Hi, our gait lab needs a powered ankle-foot brace for people relearning to walk after a stroke. They use it on a treadmill for half-hour sessions, indoors. It runs on a tether, so heavy things can stand beside the treadmill. We'll build about two sets a year, and I want the first with our therapists soon. Aim for 9,000 euros a set in parts and outside shop work.

It has to help push off with 30 N m, from 20 degrees toes up to 30 degrees toes down, and keep up with 250 degrees a second. In swing it must hold the toes up against 1.5 kg at the ball of the foot, shoe included, and still do that if the power fails. Keep the drive at 48 V and 250 W. On the leg I'll accept 1.5 kg without the shoe. The whole set should stay under 8.5 kg, because one person carries it. The part beside the treadmill gets 400 x 350 mm and 220 mm of height below the tether, and bolts to the frame with M6. The first size is for a right leg: calf 115 mm wide, 75 mm across the ankle bones, ankle axis 126 mm above the floor in a normal running shoe, which goes on over the brace.

We need the ankle angle to half a degree, the real pull at the leg in both directions, heel and ball contact, and a buzz on the calf as a cue. Therapist and wearer must each be able to stop it, and a software fault must not be able to overload an ankle. The therapist also needs to free the ankle quickly, with one hand, to put the brace on.

# The design

## What the ankle asks for

Push-off sets the drive and the structure: 30 N m over 50° of travel, at 250°/s. Toe lift is small: 1.5 kg × 9.81 × 0.135 m = 2.0 N m. It must work without power, so something passive has to hold it.

## Where the force is made

| Option | At the brief's limits | Verdict |
|---|---|---|
| Gearmotor on the leg | 2.24 kg by itself, against 1.5 kg allowed | out |
| Air cylinder on the calf | about 650 N at 6 bar needs a 40 mm bore, and a compressor outside the 48 V drive | out |
| Motor beside the treadmill, rope in conduit | rope, shells and sensors on the leg | chosen |

For toe lift, a second gearmotor and servo drive add 2.5 kg. That takes the set past 8.5 kg, costs more, and drops the toes when power fails. An extension spring on the platform does the job instead. The motor must pull against it, which costs 13 N m.

The conduits end on a box behind the calf. They push down on the box as hard as the ropes pull up on the foot, so the load closes through calf shell and hinges.

## Heel line: torque and speed

The heel rope runs from the box to a spur behind the heel. Its lever about the ankle is 63 mm at neutral, 55 mm at 20° down and 46 mm at 30° down, 59 mm on average.

- Pull at neutral: (30 + 13) / 0.063 = 680 N. The electronics trip at 800 N.
- Conduit friction, taken as 0.08 over 200°, and the bell mouth raise 800 N to 1,090 N at the drum.
- Drum torque at 20 mm radius: 1,090 × 0.020 = 21.8 N m. The gearhead is rated for 30 N m and 1,500 N radial.
- Motor: 21.8 / (40 × 0.85) = 0.64 N m, against a peak of 0.66.
- Speed: 6,000 / 40 = 150 rpm gives 314 mm/s of rope, or 285°/s at the longest lever.

A drum of 30 mm radius would need 33 N m from the gearhead. One of 15 mm radius would give only 214°/s.

For heat, I assume that push-off fills a fifth of each stride: 43 × √0.2 = 19 N m, against 24 N m continuous before the spring's share.

The 1.6 mm heel rope breaks at 2.1 kN, 2.6 times the trip force. The 2 mm rope in the conduit has 2.9 kN for 1,090 N. Both are wearing parts; a bending test under load must show how often to change them.

## Toe lift and release

The spring has 5.24 N/mm and is stretched 56 mm, so it pulls 293 N. A bell crank turns that into 216 N on the midfoot line. The crank's spring arm shortens as the spring stretches, which keeps the line's force nearly level. The line forks below its load cell and passes round both sides of the ankle in curved tubes. After friction, 216 / 1.69 × 0.035 = 4.5 N m reaches the ankle.

The spring's far end hangs on a hand lever that shuts 8° past centre against the deck. One throw lets off almost the whole stretch at neutral.

## Measuring at the leg

Friction takes 27% of the heel pull, so a sensor at the motor would mislead. Two 1,000 N load cells sit in the ropes inside the box and travel with them. The heel cell with its rod ends and loops is 85 mm long and travels 52 mm. The box has 151 mm between its end blocks.

An encoder on the outer hinge gives 2,000 counts a turn, or 0.18°. Film sensors lie under heel and ball, and a coin vibrator sits in the rear boss.

## Hinges

Heel rope, midfoot ropes and the floor's push on the ball load each hinge with about (800 + 365 + 280) / 2 = 720 N. A steel tongue runs in an aluminium fork, on a bronze bush 4.3 mm long: 720 / (6.34 × 4.3) = 26 MPa. Teeth on the tongue meet the fork 2.5° beyond each end of the range.

## Making two sets a year

Injection moulds can't pay at this volume. Shells are formed over a shaped tool, and most other pieces come from sheet, bar or a printer.

| Pieces | Material | Process | What it asks of the shape |
|---|---|---|---|
| Calf and foot shells | PP, 5.7 and 4 mm | vacuum forming, trimming | draft, round edges; calf hinge seats milled flat afterwards |
| Hinge tongues, midfoot anchors | stainless 304 | laser cutting | flat profiles |
| Forks, heel saddle, rocker | aluminium 7075 | milling | every face within a cutter's reach |
| Box walls | aluminium 7075 | milling | front wall is a channel, as the lines bend it over the boss |
| End blocks, deck, bulkhead, post, lever | aluminium 6061 | milling | windows and pockets save mass |
| Spool | aluminium 6061 | turning | keyway cut afterwards |
| Pins; bushes | stainless 303; phosphor bronze | turning | plain diameters |
| Fairleads, tube noses | acetal | turning | bell mouths for the ropes |
| Ankle brackets, conduit clamp, cell guides | PETG | printing | flat face on the bed |
| Box covers | polycarbonate | routing | flat sheet |
| Pads and liners | foam; felt at the shin | cutting | bent or glued in place |

Bought: gearmotor, servo drive, isolated medical 48 V supply, braking shunt, contactor, load cells, encoder, ropes, conduits, shoe and stop buttons.

## Stopping it

Two stop buttons in series drop the contactor: one on the deck, one in the wearer's hand. A latch that needs no software drops it at 800 N, or when a cell's lead breaks. The drive's own limit of 9.5 A caps the pull near 820 N, if the friction is as taken.

A short between a cell's two signal cores would read as a slack rope, and leave only the current limit to cap the pull. So the cells are ordered with their bridges set to read 100 N when unloaded. A short then reads 100 N below a slack rope, and the latch drops at 50 N below. The trip's 800 N of pull read as 900 N, and the latch is set to that.

## Leads, assembly and service

Conduits and sensor leads leave above the box in one taped tether. A P-clip on the platform takes the leads' strain. The cells' leads come out through long slots in the cover and have slack for the stroke. No two plugs on the board are alike.

Saddle, anchors and forks go on the foot shell first. Box and tongues go on the calf shell, and then the hinge pins join the two. The ropes are rigged at neutral with the box open, so the last loops are swaged to length. Cover, encoder, pads and shoe follow. To change a cell, slacken the ropes, take off the near cover, turn the rod ends out of the cell one at a time, and free its lead from cover and tether.

## Check against the brief

The model that follows doesn't have the changes named below yet; all of them must be in before anyone wears it.

| Target | Verdict |
|---|---|
| 30 N m push-off | at 720 N, as the latch cuts in at 800, the drive gives it from 20° to about 7° down (720 × 0.063 − 13 = 32 N m at neutral), with the conduits' friction and the calf shell's boss to be tested; **missed** beyond that, with about 25 at 20° down and 19 at 30° down. The heel spur must reach back over the shoe's collar, and the rope must leave the box nearer to the calf, for a lever of (30 + 14) / 720 = 0.061 m at 30° down, with the pull a tenth below the trip; that slows the ankle and lengthens the heel cell's travel, so speed, drum and the cell's room in the box have to be worked out again |
| 20° up, 30° down | met; stops at 22.5° and 32.5° |
| 250°/s | met unloaded as drawn, 285°/s at worst; to be worked out again with the longer heel lever; with full pull, to be tested |
| 1.5 kg at the ball, also unpowered | enough at neutral, 4.5 against 2.0 N m, and at 20° up, where the ball lies 161 mm ahead of the ankle: still stretched 48 mm, the spring gives 5.24 × 48 × 41 / 49 / 1.69 × 0.021 = 2.6 N m there against the 2.4 needed; without power the gearmotor's drag takes more, to be tested. The 0.2 N m to spare hangs on the guessed friction, to be tested, and is only 3 N on the heel rope, too little to turn the gearmotor back: after a power failure the toes reach 20° up only once a step has pulled the rope out. At neutral, where the foot swings through, 4.5 − 2.0 = 2.5 N m is left for the drag; if it takes more, the gearmotor must be one that turns back more easily, as a stronger spring would take too much of the push-off |
| 48 V, 250 W | met as the motor's rating; a fast, full push-off takes about 43 × 4.36 × 1.36 / 0.85 = 300 W for a moment; the lab must say if 250 W is a ceiling, as the drive then has to be limited, and slows |
| 1.5 kg on the leg | estimated 1.0 to 1.2 kg without the boss's plate, the longer spur and stronger hinges; to be weighed with them |
| 8.5 kg in all | estimated 6.7 kg, perhaps 0.7 more as made; to be weighed |
| 400 x 350 x 220 mm, M6 | met: 345 x 301 x 192 mm with the lever but without the mains plug, four M6 holes; the 49 mm left behind the deck call for an angled plug |
| Leg and shoe | met: 117 mm inside the liner, 80 mm between the pads on the ankle bones, axis at 126 mm; the foot plate is 99 mm wide, so a real shoe has to be tried on over it |
| Angle to 0.5° | 0.18° counts; shell flex to be tested; the zero, now taken with the wearer standing, must come from a hinge stop, as a stance may not repeat so closely |
| Pull, foot contact, cue | met for heel pull and contact; the cue isn't shown, as the vibrator lies 3 mm below the face of its pad and must be raised to touch the calf; the midfoot cell sits before the guide tubes, whose friction, some 20%, has to be calibrated out: to be tested |
| Two stops, force cap | two stops met; a steady pull is capped at 800 N, or 800 × 0.063 = 50 N m with the spring let off, but the lab must say what an ankle may bear, and the trip be set by that; how far the pull runs on after a trip, to be tested |
| One-handed release | the throw is met: 293 × 3.9 / 86 = 13 N at the lever's tip takes it past centre, then the spring drives it over; shutting it takes about 62 N; how free the ankle then is, to be tested, as the spring still pulls a little with the toes down and the gearmotor drags |
| Half-hour sessions | motor heat to be tested |
| Two sets a year | met: no injection moulds |
| 9,000 euros | not costed; served by one motor with a spring, formed shells and printed brackets; quotes, and lead times for a first set soon, have to be got before ordering |

Weak spots, of which I accept only the last:

- The root of the calf shell's boss sees an estimated 26 MPa at the trip force. That is high for polypropylene, so it gets tested first. An aluminium plate, riveted to the shell around the boss and fastened to the insert that the box is screwed to, must take most of it, sized for repeated push-offs; it adds weight on the leg, and must leave the vibrator free.
- The hinge stops bear the drive, not the wearer's whole weight. A stumble can put it there, so teeth, forks and shells have to be worked out for the heaviest wearer on the ball of the foot, a weight that the lab must give.
- The foot has no roll joint; the shells flex a little.

design.py (build123d, millimetres) builds the pieces and their assembly, and ends with product, the parts list, where each made piece names the folder of its shop programs. Its other words: bodies: what moves as one, the first standing still; joins: how the copies of a body hold; joints: a tree, each at 0 in the pose drawn; holds_by: the pair that keeps a setting, or hand, or load; lifted: off the floor for this move; stops: copies that meet at the end of a range; couples: gears, screws, belts and cables; springs: their two ends; cables: drawn only; order: each copy with the way it comes from, and how far; show: about six seconds of the product at work; stands: false if it is held, hung or bolted down; yearly: how many are made in a year; spec: the ratings, loads, sizes and flows of such a product; drives: what moves each axis; tools: tool points with their payload. Part 1 of 4:

FILE: design.py
"""Tethered, cable-driven ankle-foot orthosis for the right leg, with its shoe and its remote drive platform.

A gearmotor winds the heel line and points the foot down; a spring pulls the forked midfoot line and lifts it.
Each line runs through a load cell in the box behind the calf, and an encoder on the outer hinge reads the angle.
"""
import functools
import math

from build123d import *


# ---- Ankle. The orthosis is measured from the middle of its axis: x forward, y to the inner side, z up.
ANKLE_Z = 126
TOES_UP, TOES_DOWN = 20, 30  # range
CALF_WALL, FOOT_WALL = 5.7, 4  # as formed; the calf's is the heavy gauge, as both lines pry on the root of its boss
DRAFT, SEAT_DRAFT = 3, 1.5
FORMED_PLAY, FACING = 0.25, 0.5  # left over a formed face, and milled off one
CLEAR = {2.5: 2.9, 3: 3.4, 4: 4.5, 5: 5.5, 6: 6.6}  # ISO 273 clearance holes
PITCH = {2: 0.4, 2.5: 0.45, 3: 0.5, 4: 0.7, 5: 0.8, 6: 1}
SINK = 2.24  # ISO 10642 head, in diameters
LEAD_IN = 0.3

# ---- Calf shell. Rows: height, back, x of the widest point, half width.
CALF_ROWS = [(0, -41, -4, 48), (40, -42, -4, 48), (85, -47, -6, 49), (115, -53, -6, 53), (150, -63, -7, 60), (190, -75, -9, 66), (225, -78, -10, 68), (290, -78, -10, 68)]  # a calf 117 across
CUFF_X, CUFF_R = CALF_ROWS[-1][2:]
RIM_Z, LEG_FRONT = 275, 55
CALF_TRIM = [(-110, 42), (-42, 42, 30), (-19, 35, 10), (-15, 13, 3), (21, 13, 6), (24, 50, 60), (28, 163, 45), (45, 183, 22), (46, RIM_Z, 28), (-110, RIM_Z)]
BOSS_W, BOSS_H, BOSS_CORNER, BOSS_EDGE, BOSS_ROOT, BOSS_DRAFT = 28, 86, 8, 6.5, 9, 8.5
POCKET_BACK, POCKET_TOP, POCKET_CORNER, POCKET_EDGE = -14, 90, 11, 6.5  # the pocket runs out to the front edge
LEAD_HOLE, LEAD_HOLE_U = 3, 39  # for the vibrator's lead

# ---- Foot shell, measured from the floor
BED_Z, BED_SLOPE = 31, 4.3  # the shoe's foot bed under the ankle, and its fall toward the toes
CUP_X, CUP_R, CUP_EDGE, BALL_X, LAST_TIP, PLATE_TIP = -12, 40.5, 12, 135, 218, 200
EAR_Z, FLARE_X, FLARE = ANKLE_Z - 15, 45, 5.5  # the sides open toward the ball of the foot, where the plate is 99 wide
CUP_TOP, WALL_END, PLATE_LIP = 101, 152, 0.6  # the side walls carry the assist past the ball; ahead of them the flat plate bends with the toes
PLATE_EDGE = [(x, BED_Z + FOOT_WALL + PLATE_LIP - x * math.tan(math.radians(BED_SLOPE))) for x in (PLATE_TIP, WALL_END)]
FOOT_TRIM = [(-75, 0), (PLATE_TIP, 0), PLATE_EDGE[0], (*PLATE_EDGE[1], 30), (38, 82, 40), (21, 108, 9), (24, 120, 2), (12, EAR_Z, 8), (-23, EAR_Z, 3), (-29, 90, 6.5), (-45, CUP_TOP, 20), (-75, CUP_TOP)]
RIB_W, RIB_FOOT, RIB_EDGE = 20, ANKLE_Z - 73, FOOT_WALL + 0.5

# ---- Hinges, by distance from the middle of the leg
POCKET_Y, SEAT, FOOT_SEAT = 50.3, 52, 46.5  # the calf's pocket as formed and as milled, and the top of the foot's
SEAT_BACK, SEAT_Z, SEAT_MILL = -8.5, (4, 75), 12
TONGUE_T, TONGUE_W, TONGUE_TOP, TONGUE_SCREWS = 4, 16, 70, (21, 62)
STANDOFF_D, STANDOFF_L, STANDOFF_PLAY, STANDOFF_HEAD = 7, 9, 0.2, (11, 1.2)  # tapped M4; its head draws the tongue against the shell
HEAD_R, SLOT_FLOOR, SLOT_PLAY, STOP_MARGIN, STOP_FACE = 10, 10.5, 0.2, 2.5, (4.5, 9.5)
CHEEK_IN, CHEEK_OUT, FORK_CHIN = 5, 2.2, 14.5
FORK_PLAY, FORK_END, FORK_SCREWS = 0.3, 68, (48, 61)
JOGGLE, JOGGLE_AT, BONE_PAD_D = 3, 11.5, 22  # the heads stand back from the straps, 86 apart, and a pad lies on each ankle bone
SLOT_W = TONGUE_T + 2 * SLOT_PLAY
FORK_H = CHEEK_IN + SLOT_W + CHEEK_OUT
FORK_IN = SEAT - TONGUE_T - SLOT_PLAY - CHEEK_IN
PIVOT, PIVOT_PLAY, PIN_GROOVE = 6.35, 0.01, (5.8, 2.8)  # 1/4 in: the HEDS-5600 takes a shaft of 6.332 to 6.35
PIN_CLIP, CLIP_PLAY, PIN_HOLE = (5, 11, 0.7), 0.1, 7.5  # DIN 6799 E-clip: groove, outside, thickness; it lies captive between fork and bracket
BUSH_D, BUSH_BORE, BUSH_L, PRESS, BOND = 9, 6.43, 4.3, 0.04, 0.15  # the bore closes by 0.03 as the bush is pressed in, which leaves 0.06 on the pin

# ---- Ankle brackets and guide tubes
GUIDE_Y, PLATE_T, STEM_T, STEM_W, STEM_TOP, STEM_FOOT = POCKET_Y + CALF_WALL, 8, 11, 19, 82, 31
SCREW_SEAT, SCREW_ROOM = 5.6, 8.4  # counterbores for the hinge screws
TUBE_ARC, TUBE_D, TUBE_BORE, TUBE_H = [(-14, 56), (18, 28), (41, -6)], 5, 2.4, 8.5
WING_SPAN, WING_RIB = (0.3, 0.86), 7  # along the tube, and beyond its middle
NOSE_D, NOSE_L, NOSE_BORE, NOSE_SOCKET, NOSE_BELL = 6.2, 5, TUBE_D - 0.1, 3, (2, 7, 42)  # a tube's ends keep the rope off its steel coil; a bell mouth has a bore, a radius and the angle that it turns through
# Broadcom HEDS-5600 with mounting ears
ENC_W, ENC_L, ENC_H, ENC_EARS, EAR_T, PIN_PITCH, PIN_H = 30, 41.1, 18.3, 46, 4, 2.54, 7
ENC_TOP = ENC_L - ENC_W / 2
PIN_W, PIN_L, PIN_ROOT = 0.64, 12, ENC_TOP - 7.25
STUB = 13  # shaft inside the encoder
HUB_SCREW = Rot(0, 0, -115) * Pos(0, 0, 4) * Rot(90, 0, 0)  # z along the set screw, which is reached from behind
PIVOT_L, SHAFT_L = FORK_H + 3, GUIDE_Y + PLATE_T + STUB - FORK_IN
SHRINK_Z, SHRINK_T, TAPE_Z = (39, 73), 5, (51, 68)

# ---- Load cell box: u forward, w along the lines
BOX_X, BOX_Z, BOX_LEAN = -113, 188, 5.5
BOX_L, BOX_W, BOX_D, BOX_T = 170, 45, 22, 3
BLOCK_W, BLOCK_H, BLOCK_AT = BOX_W - 2 * BOX_T, 7, 79
COVER_PLAY = 0.1  # the covers lie between the walls, and brace them
WALL_SCREW_Y, COVER_SCREW_U, SPARE_AT = 6, 8.5, -64
MOUNT_AT = (-32, 0, 32)
INSERT_SIZE = (13, 74, 10.5)
LINE_U, SLOT_L, SLOT_D = 5.25, 120, 5
COVER_RIB = (100, 6)
WALL_RAIL, RAIL_GAP, SPARE_DEPTH = 6, 10, 2  # the front wall is a channel between the blocks, as the lines bend it over the boss; its rails: height, and the gap for the screws' heads
BLOCK_LEG = (RAIL_GAP - 1, 12)  # width, length: the top block's leg bears on the front wall between the rails, so the conduits can't pry the block off its screws
WIRE, FORK_WIRE, INNER_WIRE, CONDUIT, WIRE_HOLE = 1.6, 1.2, 2, 5, 3  # 7 x 19 rope: the heel line breaks at 2.1 kN, each midfoot leg at 1.2, those in the conduits at 2.9
FAIRLEADS = [(6, 7.6, (2.6, 18, 24)), (8, 13, (2.6, 8, 66))]  # heel and midfoot: shank, flange, bell mouth; the ropes press them up against the bottom block
FAIRLEAD_T, PLASTIC_PRESS = 2.5, 0.08
FERRULE_D, FERRULE_L, FERRULE_SEAT = 5.8, 23, 3
CLAMP_H, CLAMP_T, CLAMP_BASE, CLAMP_GAP, CLAMP_BOLT_U, CLAMP_BOLT_H, CLAMP_SCREW_Y = 21, 6, 3, 0.3, 14, 13, 8
CELL, CELL_TAP = (6.7, 16.5, 19), 6  # miniature S-beam, M3 at both ends
HEEL_CELL_W, MIDFOOT_CELL_W = -6.5, -9  # on taut lines, whose sleeves stay clear of both blocks from stop to stop; on slack ones they hang 12 lower
SLIDER_W, SLIDER_T, SLIDER_PLAY, SLIDER_LEG = 9.4, 2, 0.6, (14, 20)
EYE_AT, EYE_D, EYE_BORE, EYE_W, EYE_SHANK = 13.5, 9, 3, 3.6, 5.5  # miniature rod end
SLEEVES = {FORK_WIRE: (3.8, 2.8, 8), WIRE: (4.5, 3.5, 9), INNER_WIRE: (6, 4.4, 9.5)}  # oval, as swaged
LOOP_IN, LOOP_NECK = 2.1, 2.5  # inside radius of a loop through a rod end, and its way from there to the sleeve

# ---- Strap, in a frame that leans forward about its rivet
RIVET_X, RIVET_Z, STRAP_LEAN = -9, 228, 9
STRAP_W, STRAP_T, STRAP_GAP, STRAP_BACK, STRAP_CORNER_X, STRAP_CORNER_R = 50, 2, 1, -22, 48, 20  # the strap has a loop pile on both faces
HOOK_W, SEAM = 16, (1.5, 0.5, 0.3)  # two hook tapes are sewn along its edges, and the folded end closes on them; their seams: from the edge, width, depth
SHIN_X, SHIN_R = 53, 37
STRAP_END = [(100, 25), (88, 25), (19, 14), (58, -30, 12), (88, -25), (100, -25)]
BUCKLE_X, BUCKLE_SPAN, BUCKLE_WIRE, BUCKLE_BEND = 31, 15, 4, 5
SHIN_PAD, PAD_BACKING = (6, 80, 36, 8), (1, 66, 24, 7)  # thickness, height, half angle of the bend, corner
LINER_T, LINER_SQUEEZE, LINER_Z, LINER_FRONT, LINER_CORNER = 4, 1, (212, 284), 36, 34
ANKLE_PAD_T = 6
ANKLE_PAD = [(-6, 12), (14, 12, 3), (18, -12, 2), (31, 10, 20), (31, 52, 30), (19, 74, 5), (-6, 74, 5)]
BOSS_PAD_T, VIBRATOR, VIBRATOR_W = 6, (10, 3), -16

# ---- Wire anchors and foot sensors
ANCHOR_W, ANCHOR_T, RIVET_HOLE, RIVET_HEAD = 12, 1.5, 4.1, (10, 1)
THIMBLE_ROOT, THIMBLE_PIN, THIMBLE_BORE = 8, 5, 5.1
THIMBLE, ROPE_THIMBLE = (10.5, 4.5, 2), (10, 3, 1)  # for the spring's hooks and the midfoot loops: diameter, width, radius of the groove
HOOK_FLANGE = (18, 1)  # on the open side of a spring's thimble: a slack hook hangs in the groove behind it, and comes off only if it is lifted
SADDLE_Z, SADDLE_H, SADDLE_T, SADDLE_WRAP, SADDLE_EASE = 75, 40, 5, 54, 1  # it spreads the heel line's pull round the cup
SADDLE_RIVETS, RIVET_SEAT = [(angle, up) for angle in (-44, -25, 25, 44) for up in (-14, 14)], 0.7
HEEL_EYE_UP, HEEL_EYE_OUT = 36.5, 3.7  # its spur holds the rope's end level with the shoe's collar, so the rope runs straight and clear at every angle
SPUR_W, SPUR_R, SPUR_EDGE, SPUR_BLEND, SPUR_SLOT, SPUR_FLOOR, SPUR_CHIN = 17, 5.8, 5, 7.2, 5, 8, 29.5
BARREL_D, BARREL_PLAY, BARREL_HOLE = 8, 0.05, 3  # it turns in the spur, and keeps the rope in line with its end
BALL_END = (4.8, 2.8, 6.8)  # MS20664C2 for 1.6 mm rope: ball, shank, length
CUP_IN = CUP_R + math.tan(math.radians(DRAFT)) * (SADDLE_Z - BED_Z) - FOOT_WALL
SADDLE_R = CUP_IN + FOOT_WALL + FORMED_PLAY + SADDLE_EASE
HEEL_LINER, HEEL_LINER_UP = (4, 65, 46, 8), 10  # over the rivets, the cup's rim and the spur: thickness, height, half angle of the bend, corner
FILLER, SIDE_PAD = (70, 51, 20), (3, 2)  # between saddle and counter: half axes and height; over the midfoot rivets: thickness and margin
SIDE_EYE, SIDE_RIVETS, WIRE_LEAN = (64, 58), [(-11, -6), (11, -6)], 14  # in line with the guide tube; the rivets are measured from the eye
OVER_COLLAR, CHAFE_D = [(50, 46, 108), (54, 41, 102), (58, 45, 82)], 2.4  # a midfoot wire enters the shoe in a chafe sleeve; taut, it draws the soft collar out
SENSOR_HOLE = (-18, 46)  # for the heel sensor's lead; both leads run outside the shell
SENSOR_X, SENSOR_D, SENSOR_T, INSOLE_T = (-15, 140), 18, 0.5, 3

# ---- Shoe. Rows: x, half width, height, fullness.
SHOE_ROWS = [(-85, 7, 60, 3), (-82, 16, 76, 3), (-77, 23, 90, 3), (-71, 30, 110, 3), (-55, 42, 146, 3), (-35, 51, 164, 3), (0, 56, 176, 3), (35, 55, 168, 2.9), (60, 54, 140, 2.8),
             (81, 53.5, 120, 2.7), (115, 53.5, 95, 2.5), (150, 52.5, 71, 2.5), (182, 45, 56, 2.5), (208, 35, 49, 2.6), (225, 22, 45, 2.8), (235, 7, 38, 2.8)]
SHOE_BASE, KNIT, OVERLAY = 12, 2.5, 1
SOLE_PLAN = [(-87, 0), (-80, 20), (-55, 42), (-10, 54), (60, 54), (130, 54), (182, 47), (219, 29), (237, 0)]
TREAD_LINE = [(-105, 20), (-58, 0, 90), (190, 0, 110), (245, 22)]
MIDSOLE_LINE = [(-105, 40), (-58, 26, 60), (26, 22, 150), (112, 11, 200), (200, 8, 80), (245, 31)]
TREAD_T, FLEX_GROOVES = 2.5, (69, 87, 105, 124, 145, 166, 186, 205)
COLLAR = [(-100, 106), (-66, 106, 10), (-56, 111, 10), (-44, 111, 14), (-29, 103, 20), (-18, 73, 17), (9, 69, 17), (33, 103, 11), (52, 101, 2), (54, 97, 1.5), (59, 101, 3), (72, 98, 8), (89, 86, 2), (95, 89, 3), (108, 80, 2), (113, 82, 3),
          (127, 73, 4), (142, 71, 4), (152, 84)]
BINDING_D = 5
SIDE_VENTS = [(x0 + 9 * k, z0 - 0.9 * k) for x0, z0, count in ((48, 71, 4), (34.5, 66.5, 8), (30, 61, 10), (25.5, 55.5, 10), (39, 48.5, 8), (52.5, 41.5, 4)) for k in range(count)]
TOE_VENTS = [(x, 8 * (k - (count - 1) / 2)) for x, count in ((158, 9), (165, 8), (172, 9), (179, 8), (186, 7), (193, 6), (200, 3)) for k in range(count)]
VENT, TREAD_RIBS = (5, 2), range(-84, 66, 5)  # openings in the knit, and ribs across the heel's tread
BINDING = [(-69.5, 0, 108), (-68, 12, 108.5), (-63, 24, 110.5), (-55, 34, 113), (-45, 40, 113), (-35, 45, 108), (-26, 49, 100), (-22, 51, 88), (-16, 52, 78), (-5, 54, 73), (7, 54, 73), (15, 53, 81), (23, 52, 91), (30, 50, 101), (41, 49, 104), (53, 45, 103)]
EYESTAY = [(34, 89, 4), (53, 85), (80, 78), (106, 71), (138, 62, 12), (160, 78), (160, 112), (38, 112)]
COUNTER = [(-95, 30), (20, 26), (8, 52, 20), (-28, 62, 25), (-56, 92, 12), (-95, 84)]
TOE_CAP = [(216, 10.5), (237, 20, 14), (240, 36, 8), (234, 44), (232, 42), (236, 35, 6), (234, 22, 12), (216, 12.5)]
TONGUE_ROWS = [(58, 162, 34, 32), (78, 136, 50, 36), (98, 108, 56, 36), (116, 89, 44, 31), (135, 79, 33, 29), (152, 72, 22, 26), (162, 67, 11, 18), (166, 64, 5, 8)]  # height, front, depth, half width
MESH, MESH_Z, MESH_ANGLE = (2.6, 1.5, 6), range(74, 162, 4), 78  # openings in the tongue's face: diameter, depth, pitch in a row; the rows' heights, and how far round they go
EYELETS = [(42, 51, 94), (61, 48.5, 91), (79, 45, 87), (98, 41.5, 82), (116, 39, 76), (135, 36, 69)]
LACE, LACE_RISE = (7, 2.2), (22, 18, 14, 12)  # section, and how far each crossing climbs the tongue
KNOT, BOW = (97, 0, 122), [(93, 6.5, 124), (85, 25, 118), (76, 45, 105), (83, 51, 94), (97, 40, 99), (103, 21, 113), (101, 6.5, 119)]

# ---- Drive platform: from the top of its deck, y = 0 at the bulkhead's face
DECK_X, DECK_Y, DECK, DECK_LEFT, DECK_FRONT, FOOT_H = -460, -100, (320, 286, 5), -195, -46, 8
FEET, MOUNTING = [(x, y) for x in (-160, 100) for y in (20, 212)], [(-182, 20), (-182, 172), (112, 45), (112, 230)]  # M6 bolts hold it to the treadmill's frame
BULKHEAD_X, BULKHEAD_H, BULKHEAD_T, BULKHEAD_SCREWS = (-25, 120), 146, 10, (-12, 47, 106)
MOTOR_AT, GEARHEAD, MOTOR, MOTOR_PILOT, MOTOR_BOLTS = (13, 80), (60, 75), (45, 111), (40, 3), 52
MOTOR_ENCODER, SHAFT_COLLAR, SHAFT_HOLE, PILOT_SEAT = 18, 17, 20, (MOTOR_PILOT[0] + 0.05, MOTOR_PILOT[1] + 0.5)
MOTOR_SHAFT, KEY_W, KEY_DEPTH, KEY_TOP = 14, 5, 3, 9.3  # DIN 6885 key 5 x 5
SPOOL_R, SPOOL_D, SPOOL_GAP, FLANGE_T, GROOVE_W, HUB_D, HUB_L = 20, 43, 4.3, 3, 10, 26, 9
SPOOL_L = 2 * FLANGE_T + GROOVE_W + HUB_L
LINE_OUT = SPOOL_GAP + FLANGE_T + 4
NIPPLE_D, NIPPLE_R, NIPPLE_Z, NIPPLE_WAY = 4, 15.5, FLANGE_T + GROOVE_W - 2, 2.5
KEEPER_BORE, KEEPER_D, KEEPER_SLOT, KEEPER_EAR, KEEPER_EARS = SPOOL_D + 1, 52, 3, (10, 4), [(35, 0), (0, 35)]  # slack rope can neither pass a flange nor cross a turn
ROCKER_AT, ROCKER_ARM, SPRING_ARM, ROCKER_ANGLE, ROCKER_T, ROCKER_HUB, ROCKER_BORE = (50, 62), 50, 45, 55, 5, (16, 10), 11
SHOULDER, WASHER = (8, 12, 6, 11, 13, 5.5), (6.4, 12, 1.6)  # ISO 7379 (diameter, length, thread, its length, head, its height) on an ISO 7089 washer
HOOK_PIN, HOOK_WASHER = (THIMBLE_PIN, 6, 4, 5, 8, 3), (4.3, 9, 0.8)  # a small shoulder screw for the thimble
ROCKER_BUSH_BORE, ROCKER_BUSH_L, BUSH_FLANGE = 8.1, 11.8, (15, 1.6)
ROCKER_OUT = WASHER[2] + 0.1 + BUSH_FLANGE[1] + ROCKER_HUB[1]
SPRING_OUT = ROCKER_OUT + HOOK_WASHER[2] + (HOOK_PIN[1] - HOOK_FLANGE[1]) / 2
SWIVEL, SWIVEL_CLIP = (8, 8), (4, 9, 0.7)  # its screw clamps the midfoot rope at any length; DIN 6799 E-clip
BEAM, BEAM_X, BEAM_SCREWS, GUARD_SCREWS, GUARD_T, GUARD_NOTCH = (135, 40, 12), 47.5, (-5, 66), (10, 84), 3, (34, 62)
SPRING_WIRE, SPRING_D, SPRING_COILS, SPRING_FREE, SPRING_L = 4, 28, 36, 188, 244
# The release lever holds the spring's far hook past centre, against the deck; thrown over, it lets off the whole stretch and frees the ankle
CRANK, CRANK_STEP, PAST_CENTRE, STUD_SPACER = 28, 8, 8, (5.3, 10, 13)  # the hook's screw goes in one of three holes, for less or more toe lift
LEVER_L, LEVER_T, LEVER_RISE, LEVER_HUB, LEVER_TIP, LEVER_KEEL = 86, 10, 7, 8, 6, (38, 5)  # its keel: from the pivot, half width
POST, POST_SCREWS, DECK_EAR = (35, ROCKER_HUB[1], 40), 10, (50, 14)
POCKETS, POCKET_DEPTH = [((13, 32), (60, 24)), ((81.5, 32), (61, 24)), ((87, 89), (22, 74))], 8  # in the bulkhead's back
GEAR_RATIO, GEAR_EFFICIENCY, MOTOR_NM, MOTOR_PEAK_NM, MOTOR_RPM, TRIP_N = 40, 0.85, 0.33, 0.66, 6000, 800  # the board cuts the drive at TRIP_N; its own limit of 9.5 A gives 820 N
FRICTION, HEEL_BENDS, MIDFOOT_BENDS = (0.08, 0.1), (200, 18), (230, 115)  # in lined conduit and on greased acetal bell mouths, and the degrees that each line turns through there
# Bought electrics: place, size, and screw holes from their middle
SUPPLY = ((0, 141), (90, 190, 41), [(x, y) for x in (-37, 37) for y in (-90, 90)])
SERVO = ((-90, 76), (79, 125, 27), [(x, y) for x in (-25, 25) for y in (-58, 58)])
SHUNT = ((-97, 163), (94, 41, 35), [(-42, 0), (42, 0)])
CONTACTOR = ((-82, 216), (64, 36, 42), [(-27, 0), (27, 0)])
STOP_BOX = ((-160, 212), (52, 52, 40), [(-18, -18), (18, 18)])  # on the open corner, where a palm can strike it
UNIT_FLANGE = 3
EARTH_AT, LUG_T = (85, 229), 1
CLIPS, CLIP_T, CLIP_W = [(54, 95, 10, 1), (114, 80, 4, -1)], 1, 10  # P-clips behind the bulkhead: x, height, bore, side of the foot
BOARD_AT, BOARD, BOARD_INSET, SPACER_H, LID_GAP, LID_T = (86, 145), (72, 140, 1.6), 4.5, 8, 18, 3
BOARD_HOLES = [(i * (BOARD[0] / 2 - BOARD_INSET), j * (BOARD[1] / 2 - BOARD_INSET)) for i, j in ((-1, -1), (-1, 1), (1, -1), (1, 1), (-1, 0), (1, 0))]
RESET_AT = (-26.5, -20)
LID_HOLES, LID_NOTCHES = BOARD_HOLES[:4], [((0, 70), (50, 26)), ((0, -70), (40, 24)), ((36, 0), (24, 108)), ((-36, RESET_AT[1]), (40, 24))]  # over the sockets and the reset button
WINDOWS = [(SUPPLY[0], (74, 172)), (SERVO[0], (70, 102)), (SHUNT[0], (70, 30)), (CONTACTOR[0], (42, 28)), (BOARD_AT, (52, 112)), ((-162, 96), (44, 120)), ((-166, -9), (38, 30)),
           ((45, -22), (130, 30)), ((76, 48), (44, 36))]  # they lighten the deck, and let air to the units
SOCKETS = {"supply": (-18, 62), "contactor": (-3, 62), "drive": (14, 62), "heel cell": (29, 40), "midfoot cell": (29, 20), "encoder": (29, -16),
           "foot sensors": (29, -33), "vibrator": (29, -48), "operator stop": (-12, -63), "wearer stop": (10, -64)}
PENDANT_AT, PENDANT, CORD_COIL, CORD_TURNS = (-305, -300), (32, 85), (-400, -215, 48), 6.75  # the wearer's stop has over 2 m of cord, which lies coiled in front of the deck
TETHER_X, TETHER_Z = -240, 525
BUNDLE_AT, BUNDLE, FILM = (-126, 4, 330), (18, 23, 12), 0.3  # where the tether is taped together

# ---- Frames
ANKLE = Pos(0, 0, ANKLE_Z)
BOX_ON_CALF = Pos(BOX_X, 0, BOX_Z) * Rot(0, -BOX_LEAN, 0)
BOX = ANKLE * BOX_ON_CALF
OUTER, INNER = ANKLE * Rot(90, 0, 0), ANKLE * Rot(0, 0, 180) * Rot(90, 0, 0)  # z outward, y up
SIDES = (OUTER, INNER)
STRAP_ON_CALF = Pos(RIVET_X, 0, RIVET_Z) * Rot(0, STRAP_LEAN, 0) * Pos(-RIVET_X, 0, 0)
STRAP = ANKLE * STRAP_ON_CALF
BED = Pos(0, 0, BED_Z) * Rot(0, BED_SLOPE, 0)
PLATFORM = Pos(DECK_X, DECK_Y, FOOT_H + DECK[2])
BULKHEAD = PLATFORM * Rot(90, 0, 0)  # z out of its face, y up
LEAN, SEAT_LEAN, SPREAD = (math.tan(math.radians(a)) for a in (DRAFT, SEAT_DRAFT, FLARE))
FLIP = Rot(180, 0, 0)
BOTTOM = (Align.CENTER, Align.CENTER, Align.MIN)
TOP = (Align.CENTER, Align.CENTER, Align.MAX)


def frame(origin, x_dir, z_dir):
    return Plane(origin, x_dir, z_dir).location


def spot(place, x=0.0, y=0.0, z=0.0):
    return (place * Pos(x, y, z)).position


def polar(r, angle):
    return r * math.cos(math.radians(angle)), r * math.sin(math.radians(angle))


def outline(corners):
    """A face through (x, y) corners; a third number rounds that corner."""
    face = Face(Wire.make_polygon([c[:2] for c in corners]))
    for x, y, *r in corners:
        if r:
            face = face.fillet_2d(r[0], [face.vertices().sort_by_distance((x, y, 0))[0]])
    return face if face.normal_at().Z > 0 else -face


def even(rows, count):
    """Rows at even steps, on curves that pass through the given ones and never overshoot them."""
    steps = [math.hypot(b[0] - a[0], max(abs(v - u) for u, v in zip(a[1:], b[1:]))) for a, b in zip(rows, rows[1:])]
    rates = [[(v - u) / h for u, v in zip(a, b)] for a, b, h in zip(rows, rows[1:], steps)]
    slopes = [rates[0], *([2 * p * q / (p + q) if p * q > 0 else 0 for p, q in zip(a, b)] for a, b in zip(rates, rates[1:])), rates[-1]]
    out = []
    for i in range(count):
        s, k = i * sum(steps) / (count - 1), 0
        while k < len(steps) - 1 and s > steps[k]:
            s, k = s - steps[k], k + 1
        t, h = s / steps[k], steps[k]
        out.append([(1 + 2 * t) * (1 - t) ** 2 * a + t * (1 - t) ** 2 * h * p + t * t * (3 - 2 * t) * b + t * t * (t - 1) * h * q for a, b, p, q in zip(rows[k], rows[k + 1], slopes[k], slopes[k + 1])])
    return out


def arch(points, parameters=None):
    """A spline through the points, closed by its chord."""
    return Wire([Edge.make_spline([Vector(p) for p in points], parameters=parameters), Edge.make_line(points[-1], points[0])])


def belt(rolls):
    """The middle line of a band round (x, y, r) rolls, r > 0 turning left; the first and last are its ends, with r = 0."""
    runs = []
    for (x0, y0, r0), (x1, y1, r1) in zip(rolls, rolls[1:]):
        heading = math.atan2(y1 - y0, x1 - x0) - math.asin((r1 - r0) / math.hypot(x1 - x0, y1 - y0))
        right = Vector(math.sin(heading), -math.cos(heading))
        runs.append((Vector(x0, y0) + right * r0, Vector(x1, y1) + right * r1))
    edges = [Edge.make_line(*runs[0])]
    for (a, b), (c, d) in zip(runs, runs[1:]):
        edges += [Edge.make_tangent_arc(b, b - a, c), Edge.make_line(c, d)]
    return edges


def band(edges, t):
    """The section of a band of thickness t along lines and arcs."""
    beside = lambda e, u, k: e @ u + Vector(0, 0, k * t / 2).cross(e % u)
    sides = [Edge.make_line(beside(e, 0, k), beside(e, 1, k)) if e.geom_type == GeomType.LINE else Edge.make_three_point_arc(*(beside(e, u, k) for u in (0, 0.5, 1))) for k in (1, -1) for e in edges]
    face = Face(Wire(sides + [Edge.make_line(beside(e, u, 1), beside(e, u, -1)) for e, u in ((edges[0], 0), (edges[-1], 1))]))
    return face if face.normal_at().Z > 0 else -face


def across(part, t):
    """The short straight edges that run through the thickness of a band."""
    return part.edges().filter_by(GeomType.LINE).filter_by(lambda e: abs(e.length - t) < 0.01)


# ======== Shells
def flank(x, side, out=0.0):
    """A place on the cuff's flat side (-1 outer, 1 inner) in plan, standing out from it by so much."""
    return x, side * (CUFF_R + LEAN * (x - CUFF_X) + out)


RIVETS_ON_CALF = [frame((*flank(RIVET_X, s), RIVET_Z), (1, s * LEAN, 0), (-LEAN, s, 0)) for s in (-1, 1)]
BOSS_FACE = BOX_ON_CALF * Pos(BOX_W / 2, 0, 0) * Plane.YZ.location  # z into the shell, y up
LEAD_EXIT = BOX_ON_CALF * Pos(LEAD_HOLE_U, BOSS_W / 2 + 6, VIBRATOR_W) * Rot(-90, 0, 0)


def calf_section(z, back, widest, half, inset):
    a, b, front = widest - back - inset, half - inset, LEG_FRONT + inset
    turns = [math.radians(15 * k) for k in range(1, 7)]
    side = [(widest - a * math.cos(t), (b - LEAN * a * math.cos(t)) * math.sin(t), z) for t in turns]
    side += [(widest + (front - widest) * f, b + LEAN * (front - widest) * f, z) for f in (0.15, 0.35, 0.65, 1)]
    return arch([(x, -y, z) for x, y, z in side[::-1]] + [(back + inset, 0, z)] + side, [-11.5, -9.5, -8, -7, *range(-6, 7), 7, 8, 9.5, 11.5])


@functools.cache
def leg_model(inset):
    """The calf with its boss and hinge pockets: the shell's outside, or at inset = CALF_WALL the tool that it is formed over."""
    with BuildPart() as boss:
        with BuildSketch(Plane(BOSS_FACE).offset(inset - FACING)):
            less = inset * math.tan(math.radians(45 - BOSS_DRAFT / 2))
            RectangleRounded(BOSS_W - 2 * less, BOSS_H - 2 * less, BOSS_CORNER - less)
        extrude(amount=40, taper=-BOSS_DRAFT)
        fillet(boss.faces().sort_by(Axis.X)[0].edges(), BOSS_EDGE - inset)
    back, front, half = POCKET_BACK + inset, LEG_FRONT - 4 + 2 * inset, GUIDE_Y - inset
    with BuildPart() as pockets:
        with BuildSketch(Plane.XZ):
            top = lambda x: POCKET_TOP - inset + LEAN * (x - POCKET_BACK)
            add(outline([(back, 5 + inset), (front, 2 + inset), (front, top(front)), (back, top(back), POCKET_CORNER - inset)]))
        extrude(amount=half + 5, both=True)
        for s in (-1, 1):
            split(bisect_by=Plane((SEAT_BACK, s * half, 0), z_dir=(SEAT_LEAN, -s, 0)))
        fillet([e for f in pockets.faces().sort_by(SortBy.AREA)[-6:] if abs(f.center().Y) > 1 for e in f.edges() if e.center().X < front - 5 and e.center().Z > 12], POCKET_EDGE - inset)
    with BuildPart() as leg:
        add(Solid.make_loft([calf_section(*row, inset) for row in even(CALF_ROWS, 16)]))
        add(boss.part)
        fillet(leg.edges(Select.NEW), BOSS_ROOT + inset)
        add(pockets.part)
    return leg.part


def calf_holes():
    """Place (z outward), diameter and depth of each hole in the calf shell."""
    return ([(BOSS_FACE * Pos(0, w) * FLIP, CLEAR[5], CALF_WALL + 2) for w in MOUNT_AT]
            + [(ANKLE.inverse() * s * Pos(0, z, GUIDE_Y), STANDOFF_D + STANDOFF_PLAY, CALF_WALL + 3) for s in SIDES for z in TONGUE_SCREWS]
            + [(r, 3.2, CALF_WALL + 2) for r in RIVETS_ON_CALF] + [(LEAD_EXIT, LEAD_HOLE, CALF_WALL + 8)])


def make_calf_shell():
    with BuildPart() as shell:
        add(leg_model(0))
        add(leg_model(CALF_WALL), mode=Mode.SUBTRACT)
        with BuildSketch(Plane.XZ):
            add(outline(CALF_TRIM))
        extrude(amount=2 * CUFF_R, both=True, mode=Mode.INTERSECT)
        with BuildSketch(Plane.YZ.offset(SEAT_BACK)):  # both faces of each pocket are milled square to the ankle's axis
            with Locations(*[(s * (SEAT - SEAT_MILL / 2), sum(SEAT_Z) / 2) for s in (-1, 1)]):
                SlotCenterToCenter(SEAT_Z[1] - SEAT_Z[0], SEAT_MILL, rotation=90)
            with Locations(*[(s * (GUIDE_Y + 2), 0) for s in (-1, 1)]):
                Rectangle(4, POCKET_TOP + 5, align=(Align.CENTER, Align.MIN))
        extrude(amount=LEG_FRONT, mode=Mode.SUBTRACT)
        split(bisect_by=Plane(BOSS_FACE))
        for place, d, depth in calf_holes():
            with Locations(place):
                Hole(d / 2, depth)
    return shell.part


FORK_SEAT = Pos(0, -FORK_CHIN, FOOT_SEAT - FORK_IN) * Rot(SEAT_DRAFT, 0, 0)  # on the fork: its strap tapers with the rib's draft
FORK_SEATS = [s * Pos(0, 0, FORK_IN) * FORK_SEAT for s in SIDES]
FORK_HOLES = [Pos(0, FORK_CHIN - y) for y in FORK_SCREWS]


def flare(x):
    """How much further out the foot shell's side lies at x than at the heel."""
    return SPREAD * max(0, x - FLARE_X)


def last_plan(inset):
    ball = CUP_R + flare(BALL_X + 8)
    half = [(CUP_X, CUP_R), (FLARE_X, CUP_R, 60), (BALL_X + 8, ball, 70), (LAST_TIP, ball - 16, 20)]
    with BuildSketch() as plan:
        add(outline([(x, -y, *r) for x, y, *r in half] + half[::-1]))
        with Locations((CUP_X, 0)):
            Circle(CUP_R)
    return Face(plan.face().outer_wire().offset_2d(-inset))


@functools.cache
def foot_model(inset):
    """The foot with its hinge ribs: the shell's outside, or at inset = FOOT_WALL the last that it is formed over."""
    top = ANKLE_Z + inset
    with BuildPart() as rib:
        with BuildSketch(Plane.XZ):
            half, taper = RIB_W / 2 - inset, SEAT_LEAN * (top - RIB_FOOT)
            add(outline([(-half, RIB_FOOT + inset, 7 - inset), (half, RIB_FOOT + inset, 7 - inset), (half + taper, top - 1), (-half - taper, top - 1)]))
        extrude(amount=SEAT + 5, both=True)
        for seat in FORK_SEATS:
            split(bisect_by=Plane(seat).offset(FOOT_WALL - inset), keep=Keep.BOTTOM)
        fillet([e for f in rib.faces() if abs(f.center().Y) > 1 for e in f.edges() if e.center().Z < top - 2], RIB_EDGE - inset)
    with BuildPart() as foot:
        with BuildSketch():
            add(last_plan(inset + LEAN * BED_Z))
        extrude(amount=top, taper=-DRAFT)
        split(bisect_by=Plane(BED).offset(inset))
        fillet(foot.faces().filter_by(GeomType.PLANE).sort_by(Axis.Z)[0].edges(), CUP_EDGE - inset)
        add(rib.part)
    return foot.part


def on_saddle(angle, up=0.0, out=0.0):
    """A place on the heel saddle's hollow face: z away from the shell, y up."""
    return Rot(0, 0, angle) * frame((-SADDLE_R - out, 0, up), (0, -1, 0), (-1, 0, 0))


CUP = Pos(CUP_X, 0, SADDLE_Z) * Rot(0, -DRAFT, 0)
SADDLE = Pos(SADDLE_EASE, 0, 0) * CUP
SPUR_X = -SADDLE_R - HEEL_EYE_OUT
SPUR_EYE = Pos(SPUR_X, 0, HEEL_EYE_UP) * Rot(90, 0, 0)  # on the saddle: z along the barrel
HEEL_EYE = SADDLE * SPUR_EYE
# Side anchors: from the middle of the eye, z away from the shell, y up
SIDE_Y = CUP_R + flare(SIDE_EYE[0]) + LEAN * (SIDE_EYE[1] - BED_Z) + FORMED_PLAY
SIDE_ANCHORS = [frame((SIDE_EYE[0], s * SIDE_Y, SIDE_EYE[1]), (-s, -SPREAD, 0), (-SPREAD, s, -LEAN)) for s in (-1, 1)]
# Rivets: from under the flat head, which lies inside the shell, z outward
INSIDE = Pos(0, 0, -FORMED_PLAY - FOOT_WALL)
HEEL_RIVETS = [SADDLE * on_saddle(*at, -RIVET_SEAT) * INSIDE for at in SADDLE_RIVETS]
MIDFOOT_RIVETS = [a * Pos(x, y) * INSIDE for a in SIDE_ANCHORS for x, y in SIDE_RIVETS]
THIMBLE_RIVETS = [a * INSIDE for a in SIDE_ANCHORS]
SENSOR_EXIT = Pos(SENSOR_HOLE[0], CUP_R + 1, SENSOR_HOLE[1]) * Rot(-90, 0, 0)
FORK_SCREW_HOLES = [s * h * Pos(0, 0, FOOT_WALL) for s in FORK_SEATS for h in FORK_HOLES]


def foot_holes():
    """Place (z outward) and diameter of each hole in the foot shell."""
    outside = Pos(0, 0, FOOT_WALL + RIVET_SEAT)
    return ([(place, CLEAR[4]) for place in FORK_SCREW_HOLES] + [(place * outside, RIVET_HOLE) for place in HEEL_RIVETS + MIDFOOT_RIVETS]
            + [(place * outside, THIMBLE_BORE) for place in THIMBLE_RIVETS] + [(SENSOR_EXIT, LEAD_HOLE)])


def make_foot_shell():
    with BuildPart() as shell:
        add(foot_model(0))
        add(foot_model(FOOT_WALL), mode=Mode.SUBTRACT)
        with BuildSketch(Plane.XZ):
            add(outline(FOOT_TRIM))
        extrude(amount=60, both=True, mode=Mode.INTERSECT)
        for place, d in foot_holes():
            with Locations(place):
                Hole(d / 2, FOOT_WALL + 2.5)
    return shell.part


# ======== Hinges and ankle brackets
def make_hinge_tongue():
    """Its two teeth lie flat on the floor of the fork's slot just past the ends of the range."""
    rear, front, half = -TOES_DOWN - STOP_MARGIN, TOES_UP + STOP_MARGIN, TONGUE_W / 2
    tooth = lambda side, angle: [tuple(spot(Rot(0, 0, angle), side * x, -SLOT_FLOOR))[:2] for x in STOP_FACE]
    with BuildPart() as tongue:
        with BuildSketch():
            Circle(HEAD_R)
            add(outline([*tooth(-1, rear)[::-1], polar(HEAD_R - 0.5, rear - 95), polar(HEAD_R - 0.5, front - 85), *tooth(1, front), (half, 11, 10), (half, TONGUE_TOP, 7), (-half, TONGUE_TOP, 7), (-half, 11, 10)]))
        extrude(amount=TONGUE_T)
        Hole(BUSH_D / 2)
        with Locations(*[(0, y) for y in TONGUE_SCREWS]):
            Hole(STANDOFF_D / 2)
    return tongue.part


def fork_outline():
    """The strap fills the foot shell's rib, whose sides take the hinge's moment."""
    half = lambda y: RIB_W / 2 - FOOT_WALL - FORK_PLAY + SEAT_LEAN * (ANKLE_Z - y - RIB_FOOT - FOOT_WALL)
    side = [(half(FORK_END), -FORK_END, 5), (half(FORK_CHIN), -FORK_CHIN, 3), (HEAD_R, -SLOT_FLOOR - 1, 1), (HEAD_R, HEAD_R, HEAD_R - 0.5)]
    return outline(side + [(-x, y, r) for x, y, r in side[::-1]])


PIN_LOCKS = [Pos(s * HEAD_R, 0, CHEEK_IN / 2) * Rot(0, 90 * s, 0) for s in (-1, 1)]  # on the fork: each side of the leg uses the rear one


def make_hinge_fork():
    with BuildPart() as fork:
        with BuildSketch(Plane.XY.offset(-JOGGLE)):
            add(fork_outline())
        extrude(amount=FORK_H + JOGGLE)
        with Locations((0, -JOGGLE_AT)):
            Box(3 * HEAD_R, 3 * HEAD_R, JOGGLE, align=(Align.CENTER, Align.MIN, Align.MAX), mode=Mode.SUBTRACT)
        with BuildSketch(Plane.YZ):
            high, end = FOOT_SEAT - FORK_IN, -FORK_END - 1
            add(outline([(-FORK_CHIN, FORK_H + 1), (-FORK_CHIN, high), (end, high + SEAT_LEAN * (end + FORK_CHIN)), (end, FORK_H + 1)]))
        extrude(amount=HEAD_R + 1, both=True, mode=Mode.SUBTRACT)
        with Locations((0, -SLOT_FLOOR, CHEEK_IN)):
            Box(3 * HEAD_R, 3 * HEAD_R, SLOT_W, align=(Align.CENTER, Align.MIN, Align.MIN), mode=Mode.SUBTRACT)
        with Locations((0, 0, FORK_H)):
            CounterSinkHole(PIVOT / 2, PIVOT / 2 + LEAD_IN, counter_sink_angle=90)
        with Locations(*[FORK_SEAT * h for h in FORK_HOLES]):
            Hole(2)
        with Locations(*PIN_LOCKS):
            Hole(1.5, HEAD_R)
    return fork.part


def turned(profile):
    """A solid of revolution about z from (radius, z) corners."""
    with BuildPart() as part:
        with BuildSketch(Plane.XZ):
            add(outline(profile))
        revolve(axis=Axis.Z)
    return part.part


def make_hinge_bush():
    r, bore, c = (BUSH_D + PRESS) / 2, BUSH_BORE / 2, LEAD_IN
    return turned([(bore, c), (bore + c, 0), (r - c, 0), (r, c), (r, BUSH_L), (bore + c, BUSH_L), (bore, BUSH_L - c)])


def make_tongue_standoff():
    r, head, t, c = (STANDOFF_D + PRESS) / 2, STANDOFF_HEAD[0] / 2, STANDOFF_HEAD[1], LEAD_IN
    return turned([(2, -t), (head, -t), (head, 0), (r, 0), (r, STANDOFF_L - c), (r - c, STANDOFF_L), (2, STANDOFF_L)])


CLIP_GROOVE = (FORK_H + CLIP_PLAY, FORK_H + 2 * CLIP_PLAY + PIN_CLIP[2])


def hinge_pin(length):
    """A set screw in the fork's inner cheek bears in one groove, so it turns with the foot; the E-clip in the other keeps it from walking."""
    r, c = (PIVOT - PIVOT_PLAY) / 2, LEAD_IN
    groove = lambda d, low, high: [(r, low), (d / 2, low), (d / 2, high), (r, high)]
    seat = [(CHEEK_IN + s * PIN_GROOVE[1]) / 2 for s in (-1, 1)]
    return turned([(0, 0), (r - c, 0), (r, c), *groove(PIN_GROOVE[0], *seat), *groove(PIN_CLIP[0], *CLIP_GROOVE), (r, length - c), (r - c, length), (0, length)])


def make_pivot_pin():
    return hinge_pin(PIVOT_L)


def make_encoder_shaft():
    return hinge_pin(SHAFT_L)


TUBE_PATH = Edge.make_three_point_arc(*TUBE_ARC)
TUBE_BEND = TUBE_PATH.trim((NOSE_L + NOSE_SOCKET) / TUBE_PATH.length, 1 - (NOSE_L + NOSE_SOCKET) / TUBE_PATH.length)
NOSES = [frame(TUBE_BEND @ u, (0, 0, 1), TUBE_BEND % u * s) * Pos(0, 0, NOSE_SOCKET) for u, s in ((0, -1), (1, 1))]  # from the tube's cut ends, z outward


def beside_tube(u, out):
    return TUBE_PATH @ u + Vector(0, 0, out).cross(TUBE_PATH % u)

def wire_guide(plate):
    """Stem, curved rib and plate, with the groove for the guide tube and the holes for the hinge screws."""
    half, (start, end), below = STEM_W / 2, WING_SPAN, -TUBE_D / 2 - 2
    seat, tip = STANDOFF_D / 2 + STANDOFF_PLAY, SEAT - TONGUE_T + STANDOFF_L - GUIDE_Y + 0.4  # room for the standoff's end, with a roof that prints
    arc = lambda out: [beside_tube(u, out) for u in (start, (start + end) / 2, end)]
    with BuildPart() as guide:
        with BuildSketch() as wing:
            with BuildLine():
                ThreePointArc(*arc(WING_RIB))
                Polyline(beside_tube(end, WING_RIB), beside_tube(end, below), *plate, beside_tube(start, WING_RIB))
            make_face()
            fillet(wing.vertices().filter_by(lambda v: v.Y < STEM_FOOT - 1), 1.5)
        extrude(amount=PLATE_T)
        with BuildSketch() as rib:
            add(band([Edge.make_three_point_arc(*arc(WING_RIB / 2))], WING_RIB))
            fillet(rib.vertices().sort_by(Axis.X)[-1], 1.5)
            add(outline([(-half, STEM_FOOT), (half, STEM_FOOT), (half, STEM_TOP, half - 0.5), (-half, STEM_TOP, half - 0.5)]))
        extrude(amount=STEM_T)
        r, w = TUBE_PATH.radius, TUBE_D / 2 + 0.1
        with Locations(TUBE_PATH.arc_center):
            add(turned([(r - w, TUBE_H - w, w - 0.1), (r + w, TUBE_H - w, w - 0.1), (r + w, STEM_T + 1), (r - w, STEM_T + 1)]), mode=Mode.SUBTRACT)
        with Locations(Pos(0, 0, TUBE_H) * NOSES[0] * Pos(0, 0, 1)):
            Box(NOSE_D + 0.4, NOSE_D + 0.4, NOSE_L + NOSE_SOCKET + 1, mode=Mode.SUBTRACT)  # room for the tube's nose
        for y in TONGUE_SCREWS:
            with Locations((0, y, STEM_T)):
                CounterBoreHole(CLEAR[4] / 2, SCREW_ROOM / 2, STEM_T - SCREW_SEAT)
            with Locations((0, y)):
                add(turned([(0, 0), (seat, 0), (seat, tip), (0, tip + seat)]), mode=Mode.SUBTRACT)
    return guide.part


def make_outer_bracket():
    ear = ENC_EARS / 2 + 5
    with BuildPart() as bracket:
        add(wire_guide([(6, -13), (-6, -13), (-ear, -4), (-ear, 5), (-ENC_W / 2, 22), (-STEM_W / 2, STEM_FOOT), (-STEM_W / 2, STEM_FOOT + 12)]))
        Cylinder(ENC_W / 2 - 0.5, PLATE_T, align=BOTTOM)
        with Locations((0, 0, PLATE_T)):
            CounterBoreHole(PIN_HOLE / 2, BUSH_D / 2 + BOND, BUSH_L)  # a bush is bonded in with the shaft through it, and steadies it under the code wheel
        with Locations((-ENC_EARS / 2, 0, PLATE_T), (ENC_EARS / 2, 0, PLATE_T)):
            Hole(3.5 / 2, 5.5)  # heat-set inserts
    return bracket.part


def make_inner_guide():
    with BuildPart() as guide:
        add(mirror(wire_guide([(6, -STEM_W / 2), (-STEM_W / 2, -STEM_W / 2), (-STEM_W / 2, STEM_FOOT + 12)]), Plane.YZ, mode=Mode.PRIVATE))
        Hole(PIN_HOLE / 2)
    return guide.part


def make_guide_tube():
    ends = [Edge.make_line(TUBE_BEND @ u, nose.position) for u, nose in enumerate(NOSES)]
    with BuildPart() as tube:
        with BuildSketch(Plane(NOSES[0])):
            Circle(TUBE_D / 2)
            Circle(TUBE_BORE / 2, mode=Mode.SUBTRACT)
        sweep(path=Wire([ends[0], TUBE_BEND, ends[1]]))
    return tube.part


def bell_size(bore, radius, angle):
    """The diameter of a bell mouth, and its depth."""
    along, depth = polar(radius, angle)
    return bore + 2 * (radius - along), depth


def bell_mouth(bell, length):
    """A bore down from z = 0 that opens upward on a radius."""
    (bore, radius, _), (mouth, depth) = bell, bell_size(*bell)
    with BuildPart() as way:
        with BuildSketch(Plane.XZ):
            with BuildLine():
                Polyline((mouth / 2, 0), (0, 0), (0, -length), (bore / 2, -length), (bore / 2, -depth))
                RadiusArc((bore / 2, -depth), (mouth / 2, 0), radius)
            make_face()
        revolve(axis=Axis.Z)
    return way.part


def make_tube_nose():
    with BuildPart() as nose:
        with Locations((0, 0, NOSE_L)):
            Cylinder(NOSE_D / 2, NOSE_L + NOSE_SOCKET, align=TOP)
            add(bell_mouth(NOSE_BELL, NOSE_L), mode=Mode.SUBTRACT)
        Cylinder(NOSE_BORE / 2, NOSE_SOCKET, align=TOP, mode=Mode.SUBTRACT)
    return nose.part


def make_encoder():
    r = ENC_W / 2
    with BuildPart() as case:
        with BuildSketch():
            add(outline([(-r, -r, r - 0.5), (r, -r, r - 0.5), (r, ENC_TOP, 2), (-r, ENC_TOP, 2)]))
        extrude(amount=ENC_H)
        fillet(case.faces().sort_by(Axis.Z)[-1].edges(), 1)
        with BuildSketch():
            RectangleRounded(ENC_EARS + 6, 9, 2)
        extrude(amount=EAR_T)
        with Locations((-ENC_EARS / 2, 0), (ENC_EARS / 2, 0)):
            Hole(CLEAR[2.5] / 2)
        Cylinder(12, STUB + 2, align=BOTTOM, mode=Mode.SUBTRACT)  # room of the code wheel
        with Locations(HUB_SCREW):
            Cylinder(1.4, r + 4, align=BOTTOM, mode=Mode.SUBTRACT)
        with Locations((0, ENC_TOP - 5, PIN_H - 2)):
            Box(24, 4.5, ENC_H, align=BOTTOM, mode=Mode.SUBTRACT)  # window over the pins
            Box(16, 10, 4, align=(Align.CENTER, Align.MIN, Align.MIN), mode=Mode.SUBTRACT)
        with BuildSketch(Plane.XY.offset(ENC_H)):  # twist cap, its catches and the label's recess
            Circle(8.5)
            Circle(7.7, mode=Mode.SUBTRACT)
            Circle(4.2)
            Circle(3.6, mode=Mode.SUBTRACT)
            SlotOverall(6.5, 1.6)
            with PolarLocations(9.3, 3, 30):
                Rectangle(2, 4)
            with Locations((0, 14)):
                Rectangle(10, 6)
        extrude(amount=-0.8, mode=Mode.SUBTRACT)
        with Locations((0, 0, ENC_H)), PolarLocations(r, 2, -135, 180):
            Box(4, 8, 2, align=TOP, mode=Mode.SUBTRACT)  # notches for the lid's snaps
    return case.part


def make_code_wheel():
    with BuildPart() as wheel:
        add(turned([(PIVOT / 2, 1), (6, 1), (6, 8), (11, 8), (11, 8.6), (PIVOT / 2, 8.6)]))
        with Locations(HUB_SCREW):
            Cylinder(1, 7, align=BOTTOM, mode=Mode.SUBTRACT)
    return wheel.part


def make_encoder_pin():
    with BuildPart() as pin:
        Box(PIN_W, PIN_L, PIN_W, align=(Align.CENTER, Align.MIN, Align.CENTER))
    return pin.part


USED_PINS = (-2, -1, 0, 2)


def make_encoder_plug():
    """Four crimp sockets in their sleeves, drawn together toward the heat-shrink."""
    with BuildPart() as plug:
        for k, pin in enumerate(USED_PINS):
            x, y = pin * PIN_PITCH, ENC_TOP + 0.5
            for u, v, d in ((x, y, 2.4), (x, y + 6, 2.4), (2 * k - 3, SHRINK_Z[0] - 1, 2)):
                with BuildSketch(Plane((u, v, 0), (1, 0, 0), (0, 1, 0))):
                    Circle(d / 2)
            loft(ruled=True)
        with Locations((0, SHRINK_Z[0] - 0.6, 0)):
            Box(8.4, 1.2, 2.4)
        with Locations(*[(k * PIN_PITCH, PIN_ROOT, 0) for k in USED_PINS]):
            Box(PIN_W - PRESS, PIN_L, PIN_W - PRESS, align=(Align.CENTER, Align.MIN, Align.CENTER), mode=Mode.SUBTRACT)
    return plug.part


def make_heat_shrink():
    with BuildPart() as shrink:
        for x, y, w, h in ((0, SHRINK_Z[0], 9, PIN_H + PLATE_T - STEM_T + 2), (-1, TAPE_Z[0] - 1, 8, SHRINK_T), (-1, TAPE_Z[1] - 8, 8, SHRINK_T), (-3, SHRINK_Z[1], 12, SHRINK_T)):
            with BuildSketch(Plane((x, y, h / 2), (1, 0, 0), (0, 1, 0))):
                RectangleRounded(w, h, 2)
        loft(ruled=True)
    return shrink.part


def make_harness_tape():
    half, t = STEM_W / 2, FILM
    with BuildPart() as tape:
        with BuildSketch(Plane.XZ.offset(-TAPE_Z[0])):
            add(outline([(half, 2 - STEM_T), (half + t, 2 - STEM_T), (half + t, t, t), (3.5, SHRINK_T + t, 2), (-7.6, SHRINK_T + t, 2), (-half, 0.9), (half, 0)]))
            add(outline([(-half, 1 - STEM_T), (half, 1 - STEM_T), (half, 0), (3.4, SHRINK_T, 1.7), (-7.4, SHRINK_T, 1.7), (-half, 0)]), mode=Mode.SUBTRACT)
        extrude(amount=TAPE_Z[0] - TAPE_Z[1])
    return tape.part


def make_tether_tape():
    with BuildPart() as tape:
        with BuildSketch():
            RectangleRounded(BUNDLE[0] + 2 * FILM, BUNDLE[1] + 2 * FILM, 6 + FILM)
            RectangleRounded(*BUNDLE[:2], 6, mode=Mode.SUBTRACT)
        extrude(amount=BUNDLE[2] / 2, both=True)
    return tape.part


# ======== Load cell box
WALL_SCREWS = [(y, w) for y in (-WALL_SCREW_Y, WALL_SCREW_Y) for w in (-BLOCK_AT, BLOCK_AT)]
COVER_SCREWS = [(u, w) for u in (-COVER_SCREW_U, COVER_SCREW_U) for w in (-BLOCK_AT, BLOCK_AT)]
SPARE_HOLES = [(y, SPARE_AT) for y in (-WALL_SCREW_Y, WALL_SCREW_Y)]


def wall_plate(spare_depth=None):
    with BuildPart() as wall:
        Box(BOX_D + 2 * BOX_T, BOX_L, BOX_T, align=BOTTOM)
        with Locations(*[(y, w, BOX_T) for y, w in WALL_SCREWS]):
            CounterSinkHole(CLEAR[3] / 2, 1.5 * SINK, counter_sink_angle=90)
        with Locations(*[(0, w) for w in MOUNT_AT]):
            Hole(CLEAR[5] / 2)
        with Locations(*[(y, w, BOX_T) for y, w in SPARE_HOLES]):
            Hole(CLEAR[3] / 2, spare_depth)
    return wall.part


def make_box_wall():
    """The rear wall: its three holes let the key through to the boss screws."""
    return wall_plate()


RAILS = (BOX_D - 2 * COVER_PLAY, 2 * BLOCK_AT - BLOCK_H - 1)


def make_front_wall():
    with BuildPart() as wall:
        add(wall_plate(SPARE_DEPTH))  # blind, so that they don't notch the rails
        with BuildSketch():
            Rectangle(*RAILS)
            Rectangle(RAIL_GAP, BOX_L, mode=Mode.SUBTRACT)
        extrude(amount=-WALL_RAIL)
    return wall.part


def make_box_cover():
    with BuildPart() as cover:
        with BuildSketch():
            RectangleRounded(BLOCK_W - COVER_PLAY, BOX_L, 1)
            with Locations((-LINE_U, 0), (LINE_U, 0)):
                SlotOverall(SLOT_L, SLOT_D, rotation=90, mode=Mode.SUBTRACT)
        extrude(amount=BOX_T)
        with Locations(*COVER_SCREWS):
            Hole(CLEAR[3] / 2)
    return cover.part


def make_cover_rib():
    with BuildPart() as rib:
        Box(COVER_RIB[1], COVER_RIB[0], BOX_T, align=BOTTOM)
    return rib.part


def blind_tap(d, depth):
    """A tapped hole down from z = 0, drilled deeper than its thread."""
    core = (d - PITCH[d]) / 2
    drilled = depth + 1.5 * PITCH[d] + 0.25
    return turned([(0, 0), (0, -drilled - 0.36 * core), (core, -drilled), (core, -depth), (d / 2, -depth), (d / 2, 0)])


BLOCK_TAP = 5.8
BLOCK_TAPS = ([Pos(s * BLOCK_W / 2, y) * Rot(0, 90 * s, 0) for s in (-1, 1) for y in (-WALL_SCREW_Y, WALL_SCREW_Y)]
              + [Pos(u, s * BOX_D / 2) * Rot(-90 * s, 0, 0) for s in (-1, 1) for u in (-COVER_SCREW_U, COVER_SCREW_U)])
LINES = [(-LINE_U, 0), (LINE_U, 0)]


def end_block():
    with BuildPart() as block:
        Box(BLOCK_W, BOX_D, BLOCK_H)
        with Locations(*BLOCK_TAPS):
            add(blind_tap(3, BLOCK_TAP), mode=Mode.SUBTRACT)
    return block.part


def make_top_block():
    with BuildPart() as block:
        add(end_block())
        with Locations(((BLOCK_W - WALL_RAIL) / 2, 0, -BLOCK_H / 2)):
            Box(WALL_RAIL, *BLOCK_LEG, align=TOP)
        with Locations(*[(u, y, BLOCK_H / 2) for u, y in LINES]):
            CounterBoreHole(WIRE_HOLE / 2, FERRULE_D / 2 + 0.1, FERRULE_SEAT)
        with Locations((0, -CLAMP_SCREW_Y), (0, CLAMP_SCREW_Y)):
            Hole(1.5)
    return block.part


def make_bottom_block():
    with BuildPart() as block:
        add(end_block())
        for (u, y), (shank, *_) in zip(LINES, FAIRLEADS):
            with Locations(Pos(u, y, -BLOCK_H / 2) * FLIP):
                CounterSinkHole(shank / 2, shank / 2 + LEAD_IN, counter_sink_angle=90)
    return block.part


def fairlead(shank, flange, bell):
    """From under its flange, z out of the box."""
    r, c = (shank + PLASTIC_PRESS) / 2, LEAD_IN
    with BuildPart() as lead:
        add(turned([(0, -BLOCK_H), (r - c, -BLOCK_H), (r, c - BLOCK_H), (r, 0), (flange / 2, 0), (flange / 2, FAIRLEAD_T), (0, FAIRLEAD_T)]))
        with Locations((0, 0, FAIRLEAD_T)):
            add(bell_mouth(bell, BLOCK_H + FAIRLEAD_T), mode=Mode.SUBTRACT)
    return lead.part


def make_heel_fairlead():
    return fairlead(*FAIRLEADS[0])


def make_midfoot_fairlead():
    return fairlead(*FAIRLEADS[1])


def clamp_jaw(foot):
    """One half of the conduit clamp, on the +y side, from the height foot up."""
    half = BLOCK_W / 2
    with BuildPart() as jaw:
        with BuildSketch(Plane.XZ.offset(-CLAMP_GAP)):
            Polygon((-half, foot), (half, foot), (half, CLAMP_H - 2.5), (half - 2.5, CLAMP_H), (2.5 - half, CLAMP_H), (-half, CLAMP_H - 2.5), align=None)
            with Locations((-CLAMP_BOLT_U, CLAMP_BOLT_H), (CLAMP_BOLT_U, CLAMP_BOLT_H)):
                Circle(CLEAR[4] / 2, mode=Mode.SUBTRACT)
        extrude(amount=CLAMP_GAP - CLAMP_T)
        with Locations(*LINES):
            Hole(FERRULE_D / 2)
        with Locations((0, CLAMP_SCREW_Y)):
            Hole(3.2)  # way for the screw of the base
    return jaw.part


def make_clamp_base():
    with BuildPart() as base:
        Box(BLOCK_W, BOX_D, CLAMP_BASE, align=BOTTOM)
        with Locations(*LINES):
            Hole(FERRULE_D / 2 + 0.2)
        with Locations((0, -CLAMP_SCREW_Y), (0, CLAMP_SCREW_Y)):
            Hole(CLEAR[3] / 2)
        add(clamp_jaw(CLAMP_BASE))
    return base.part


def make_clamp_cap():
    return clamp_jaw(CLAMP_BASE + CLAMP_GAP)
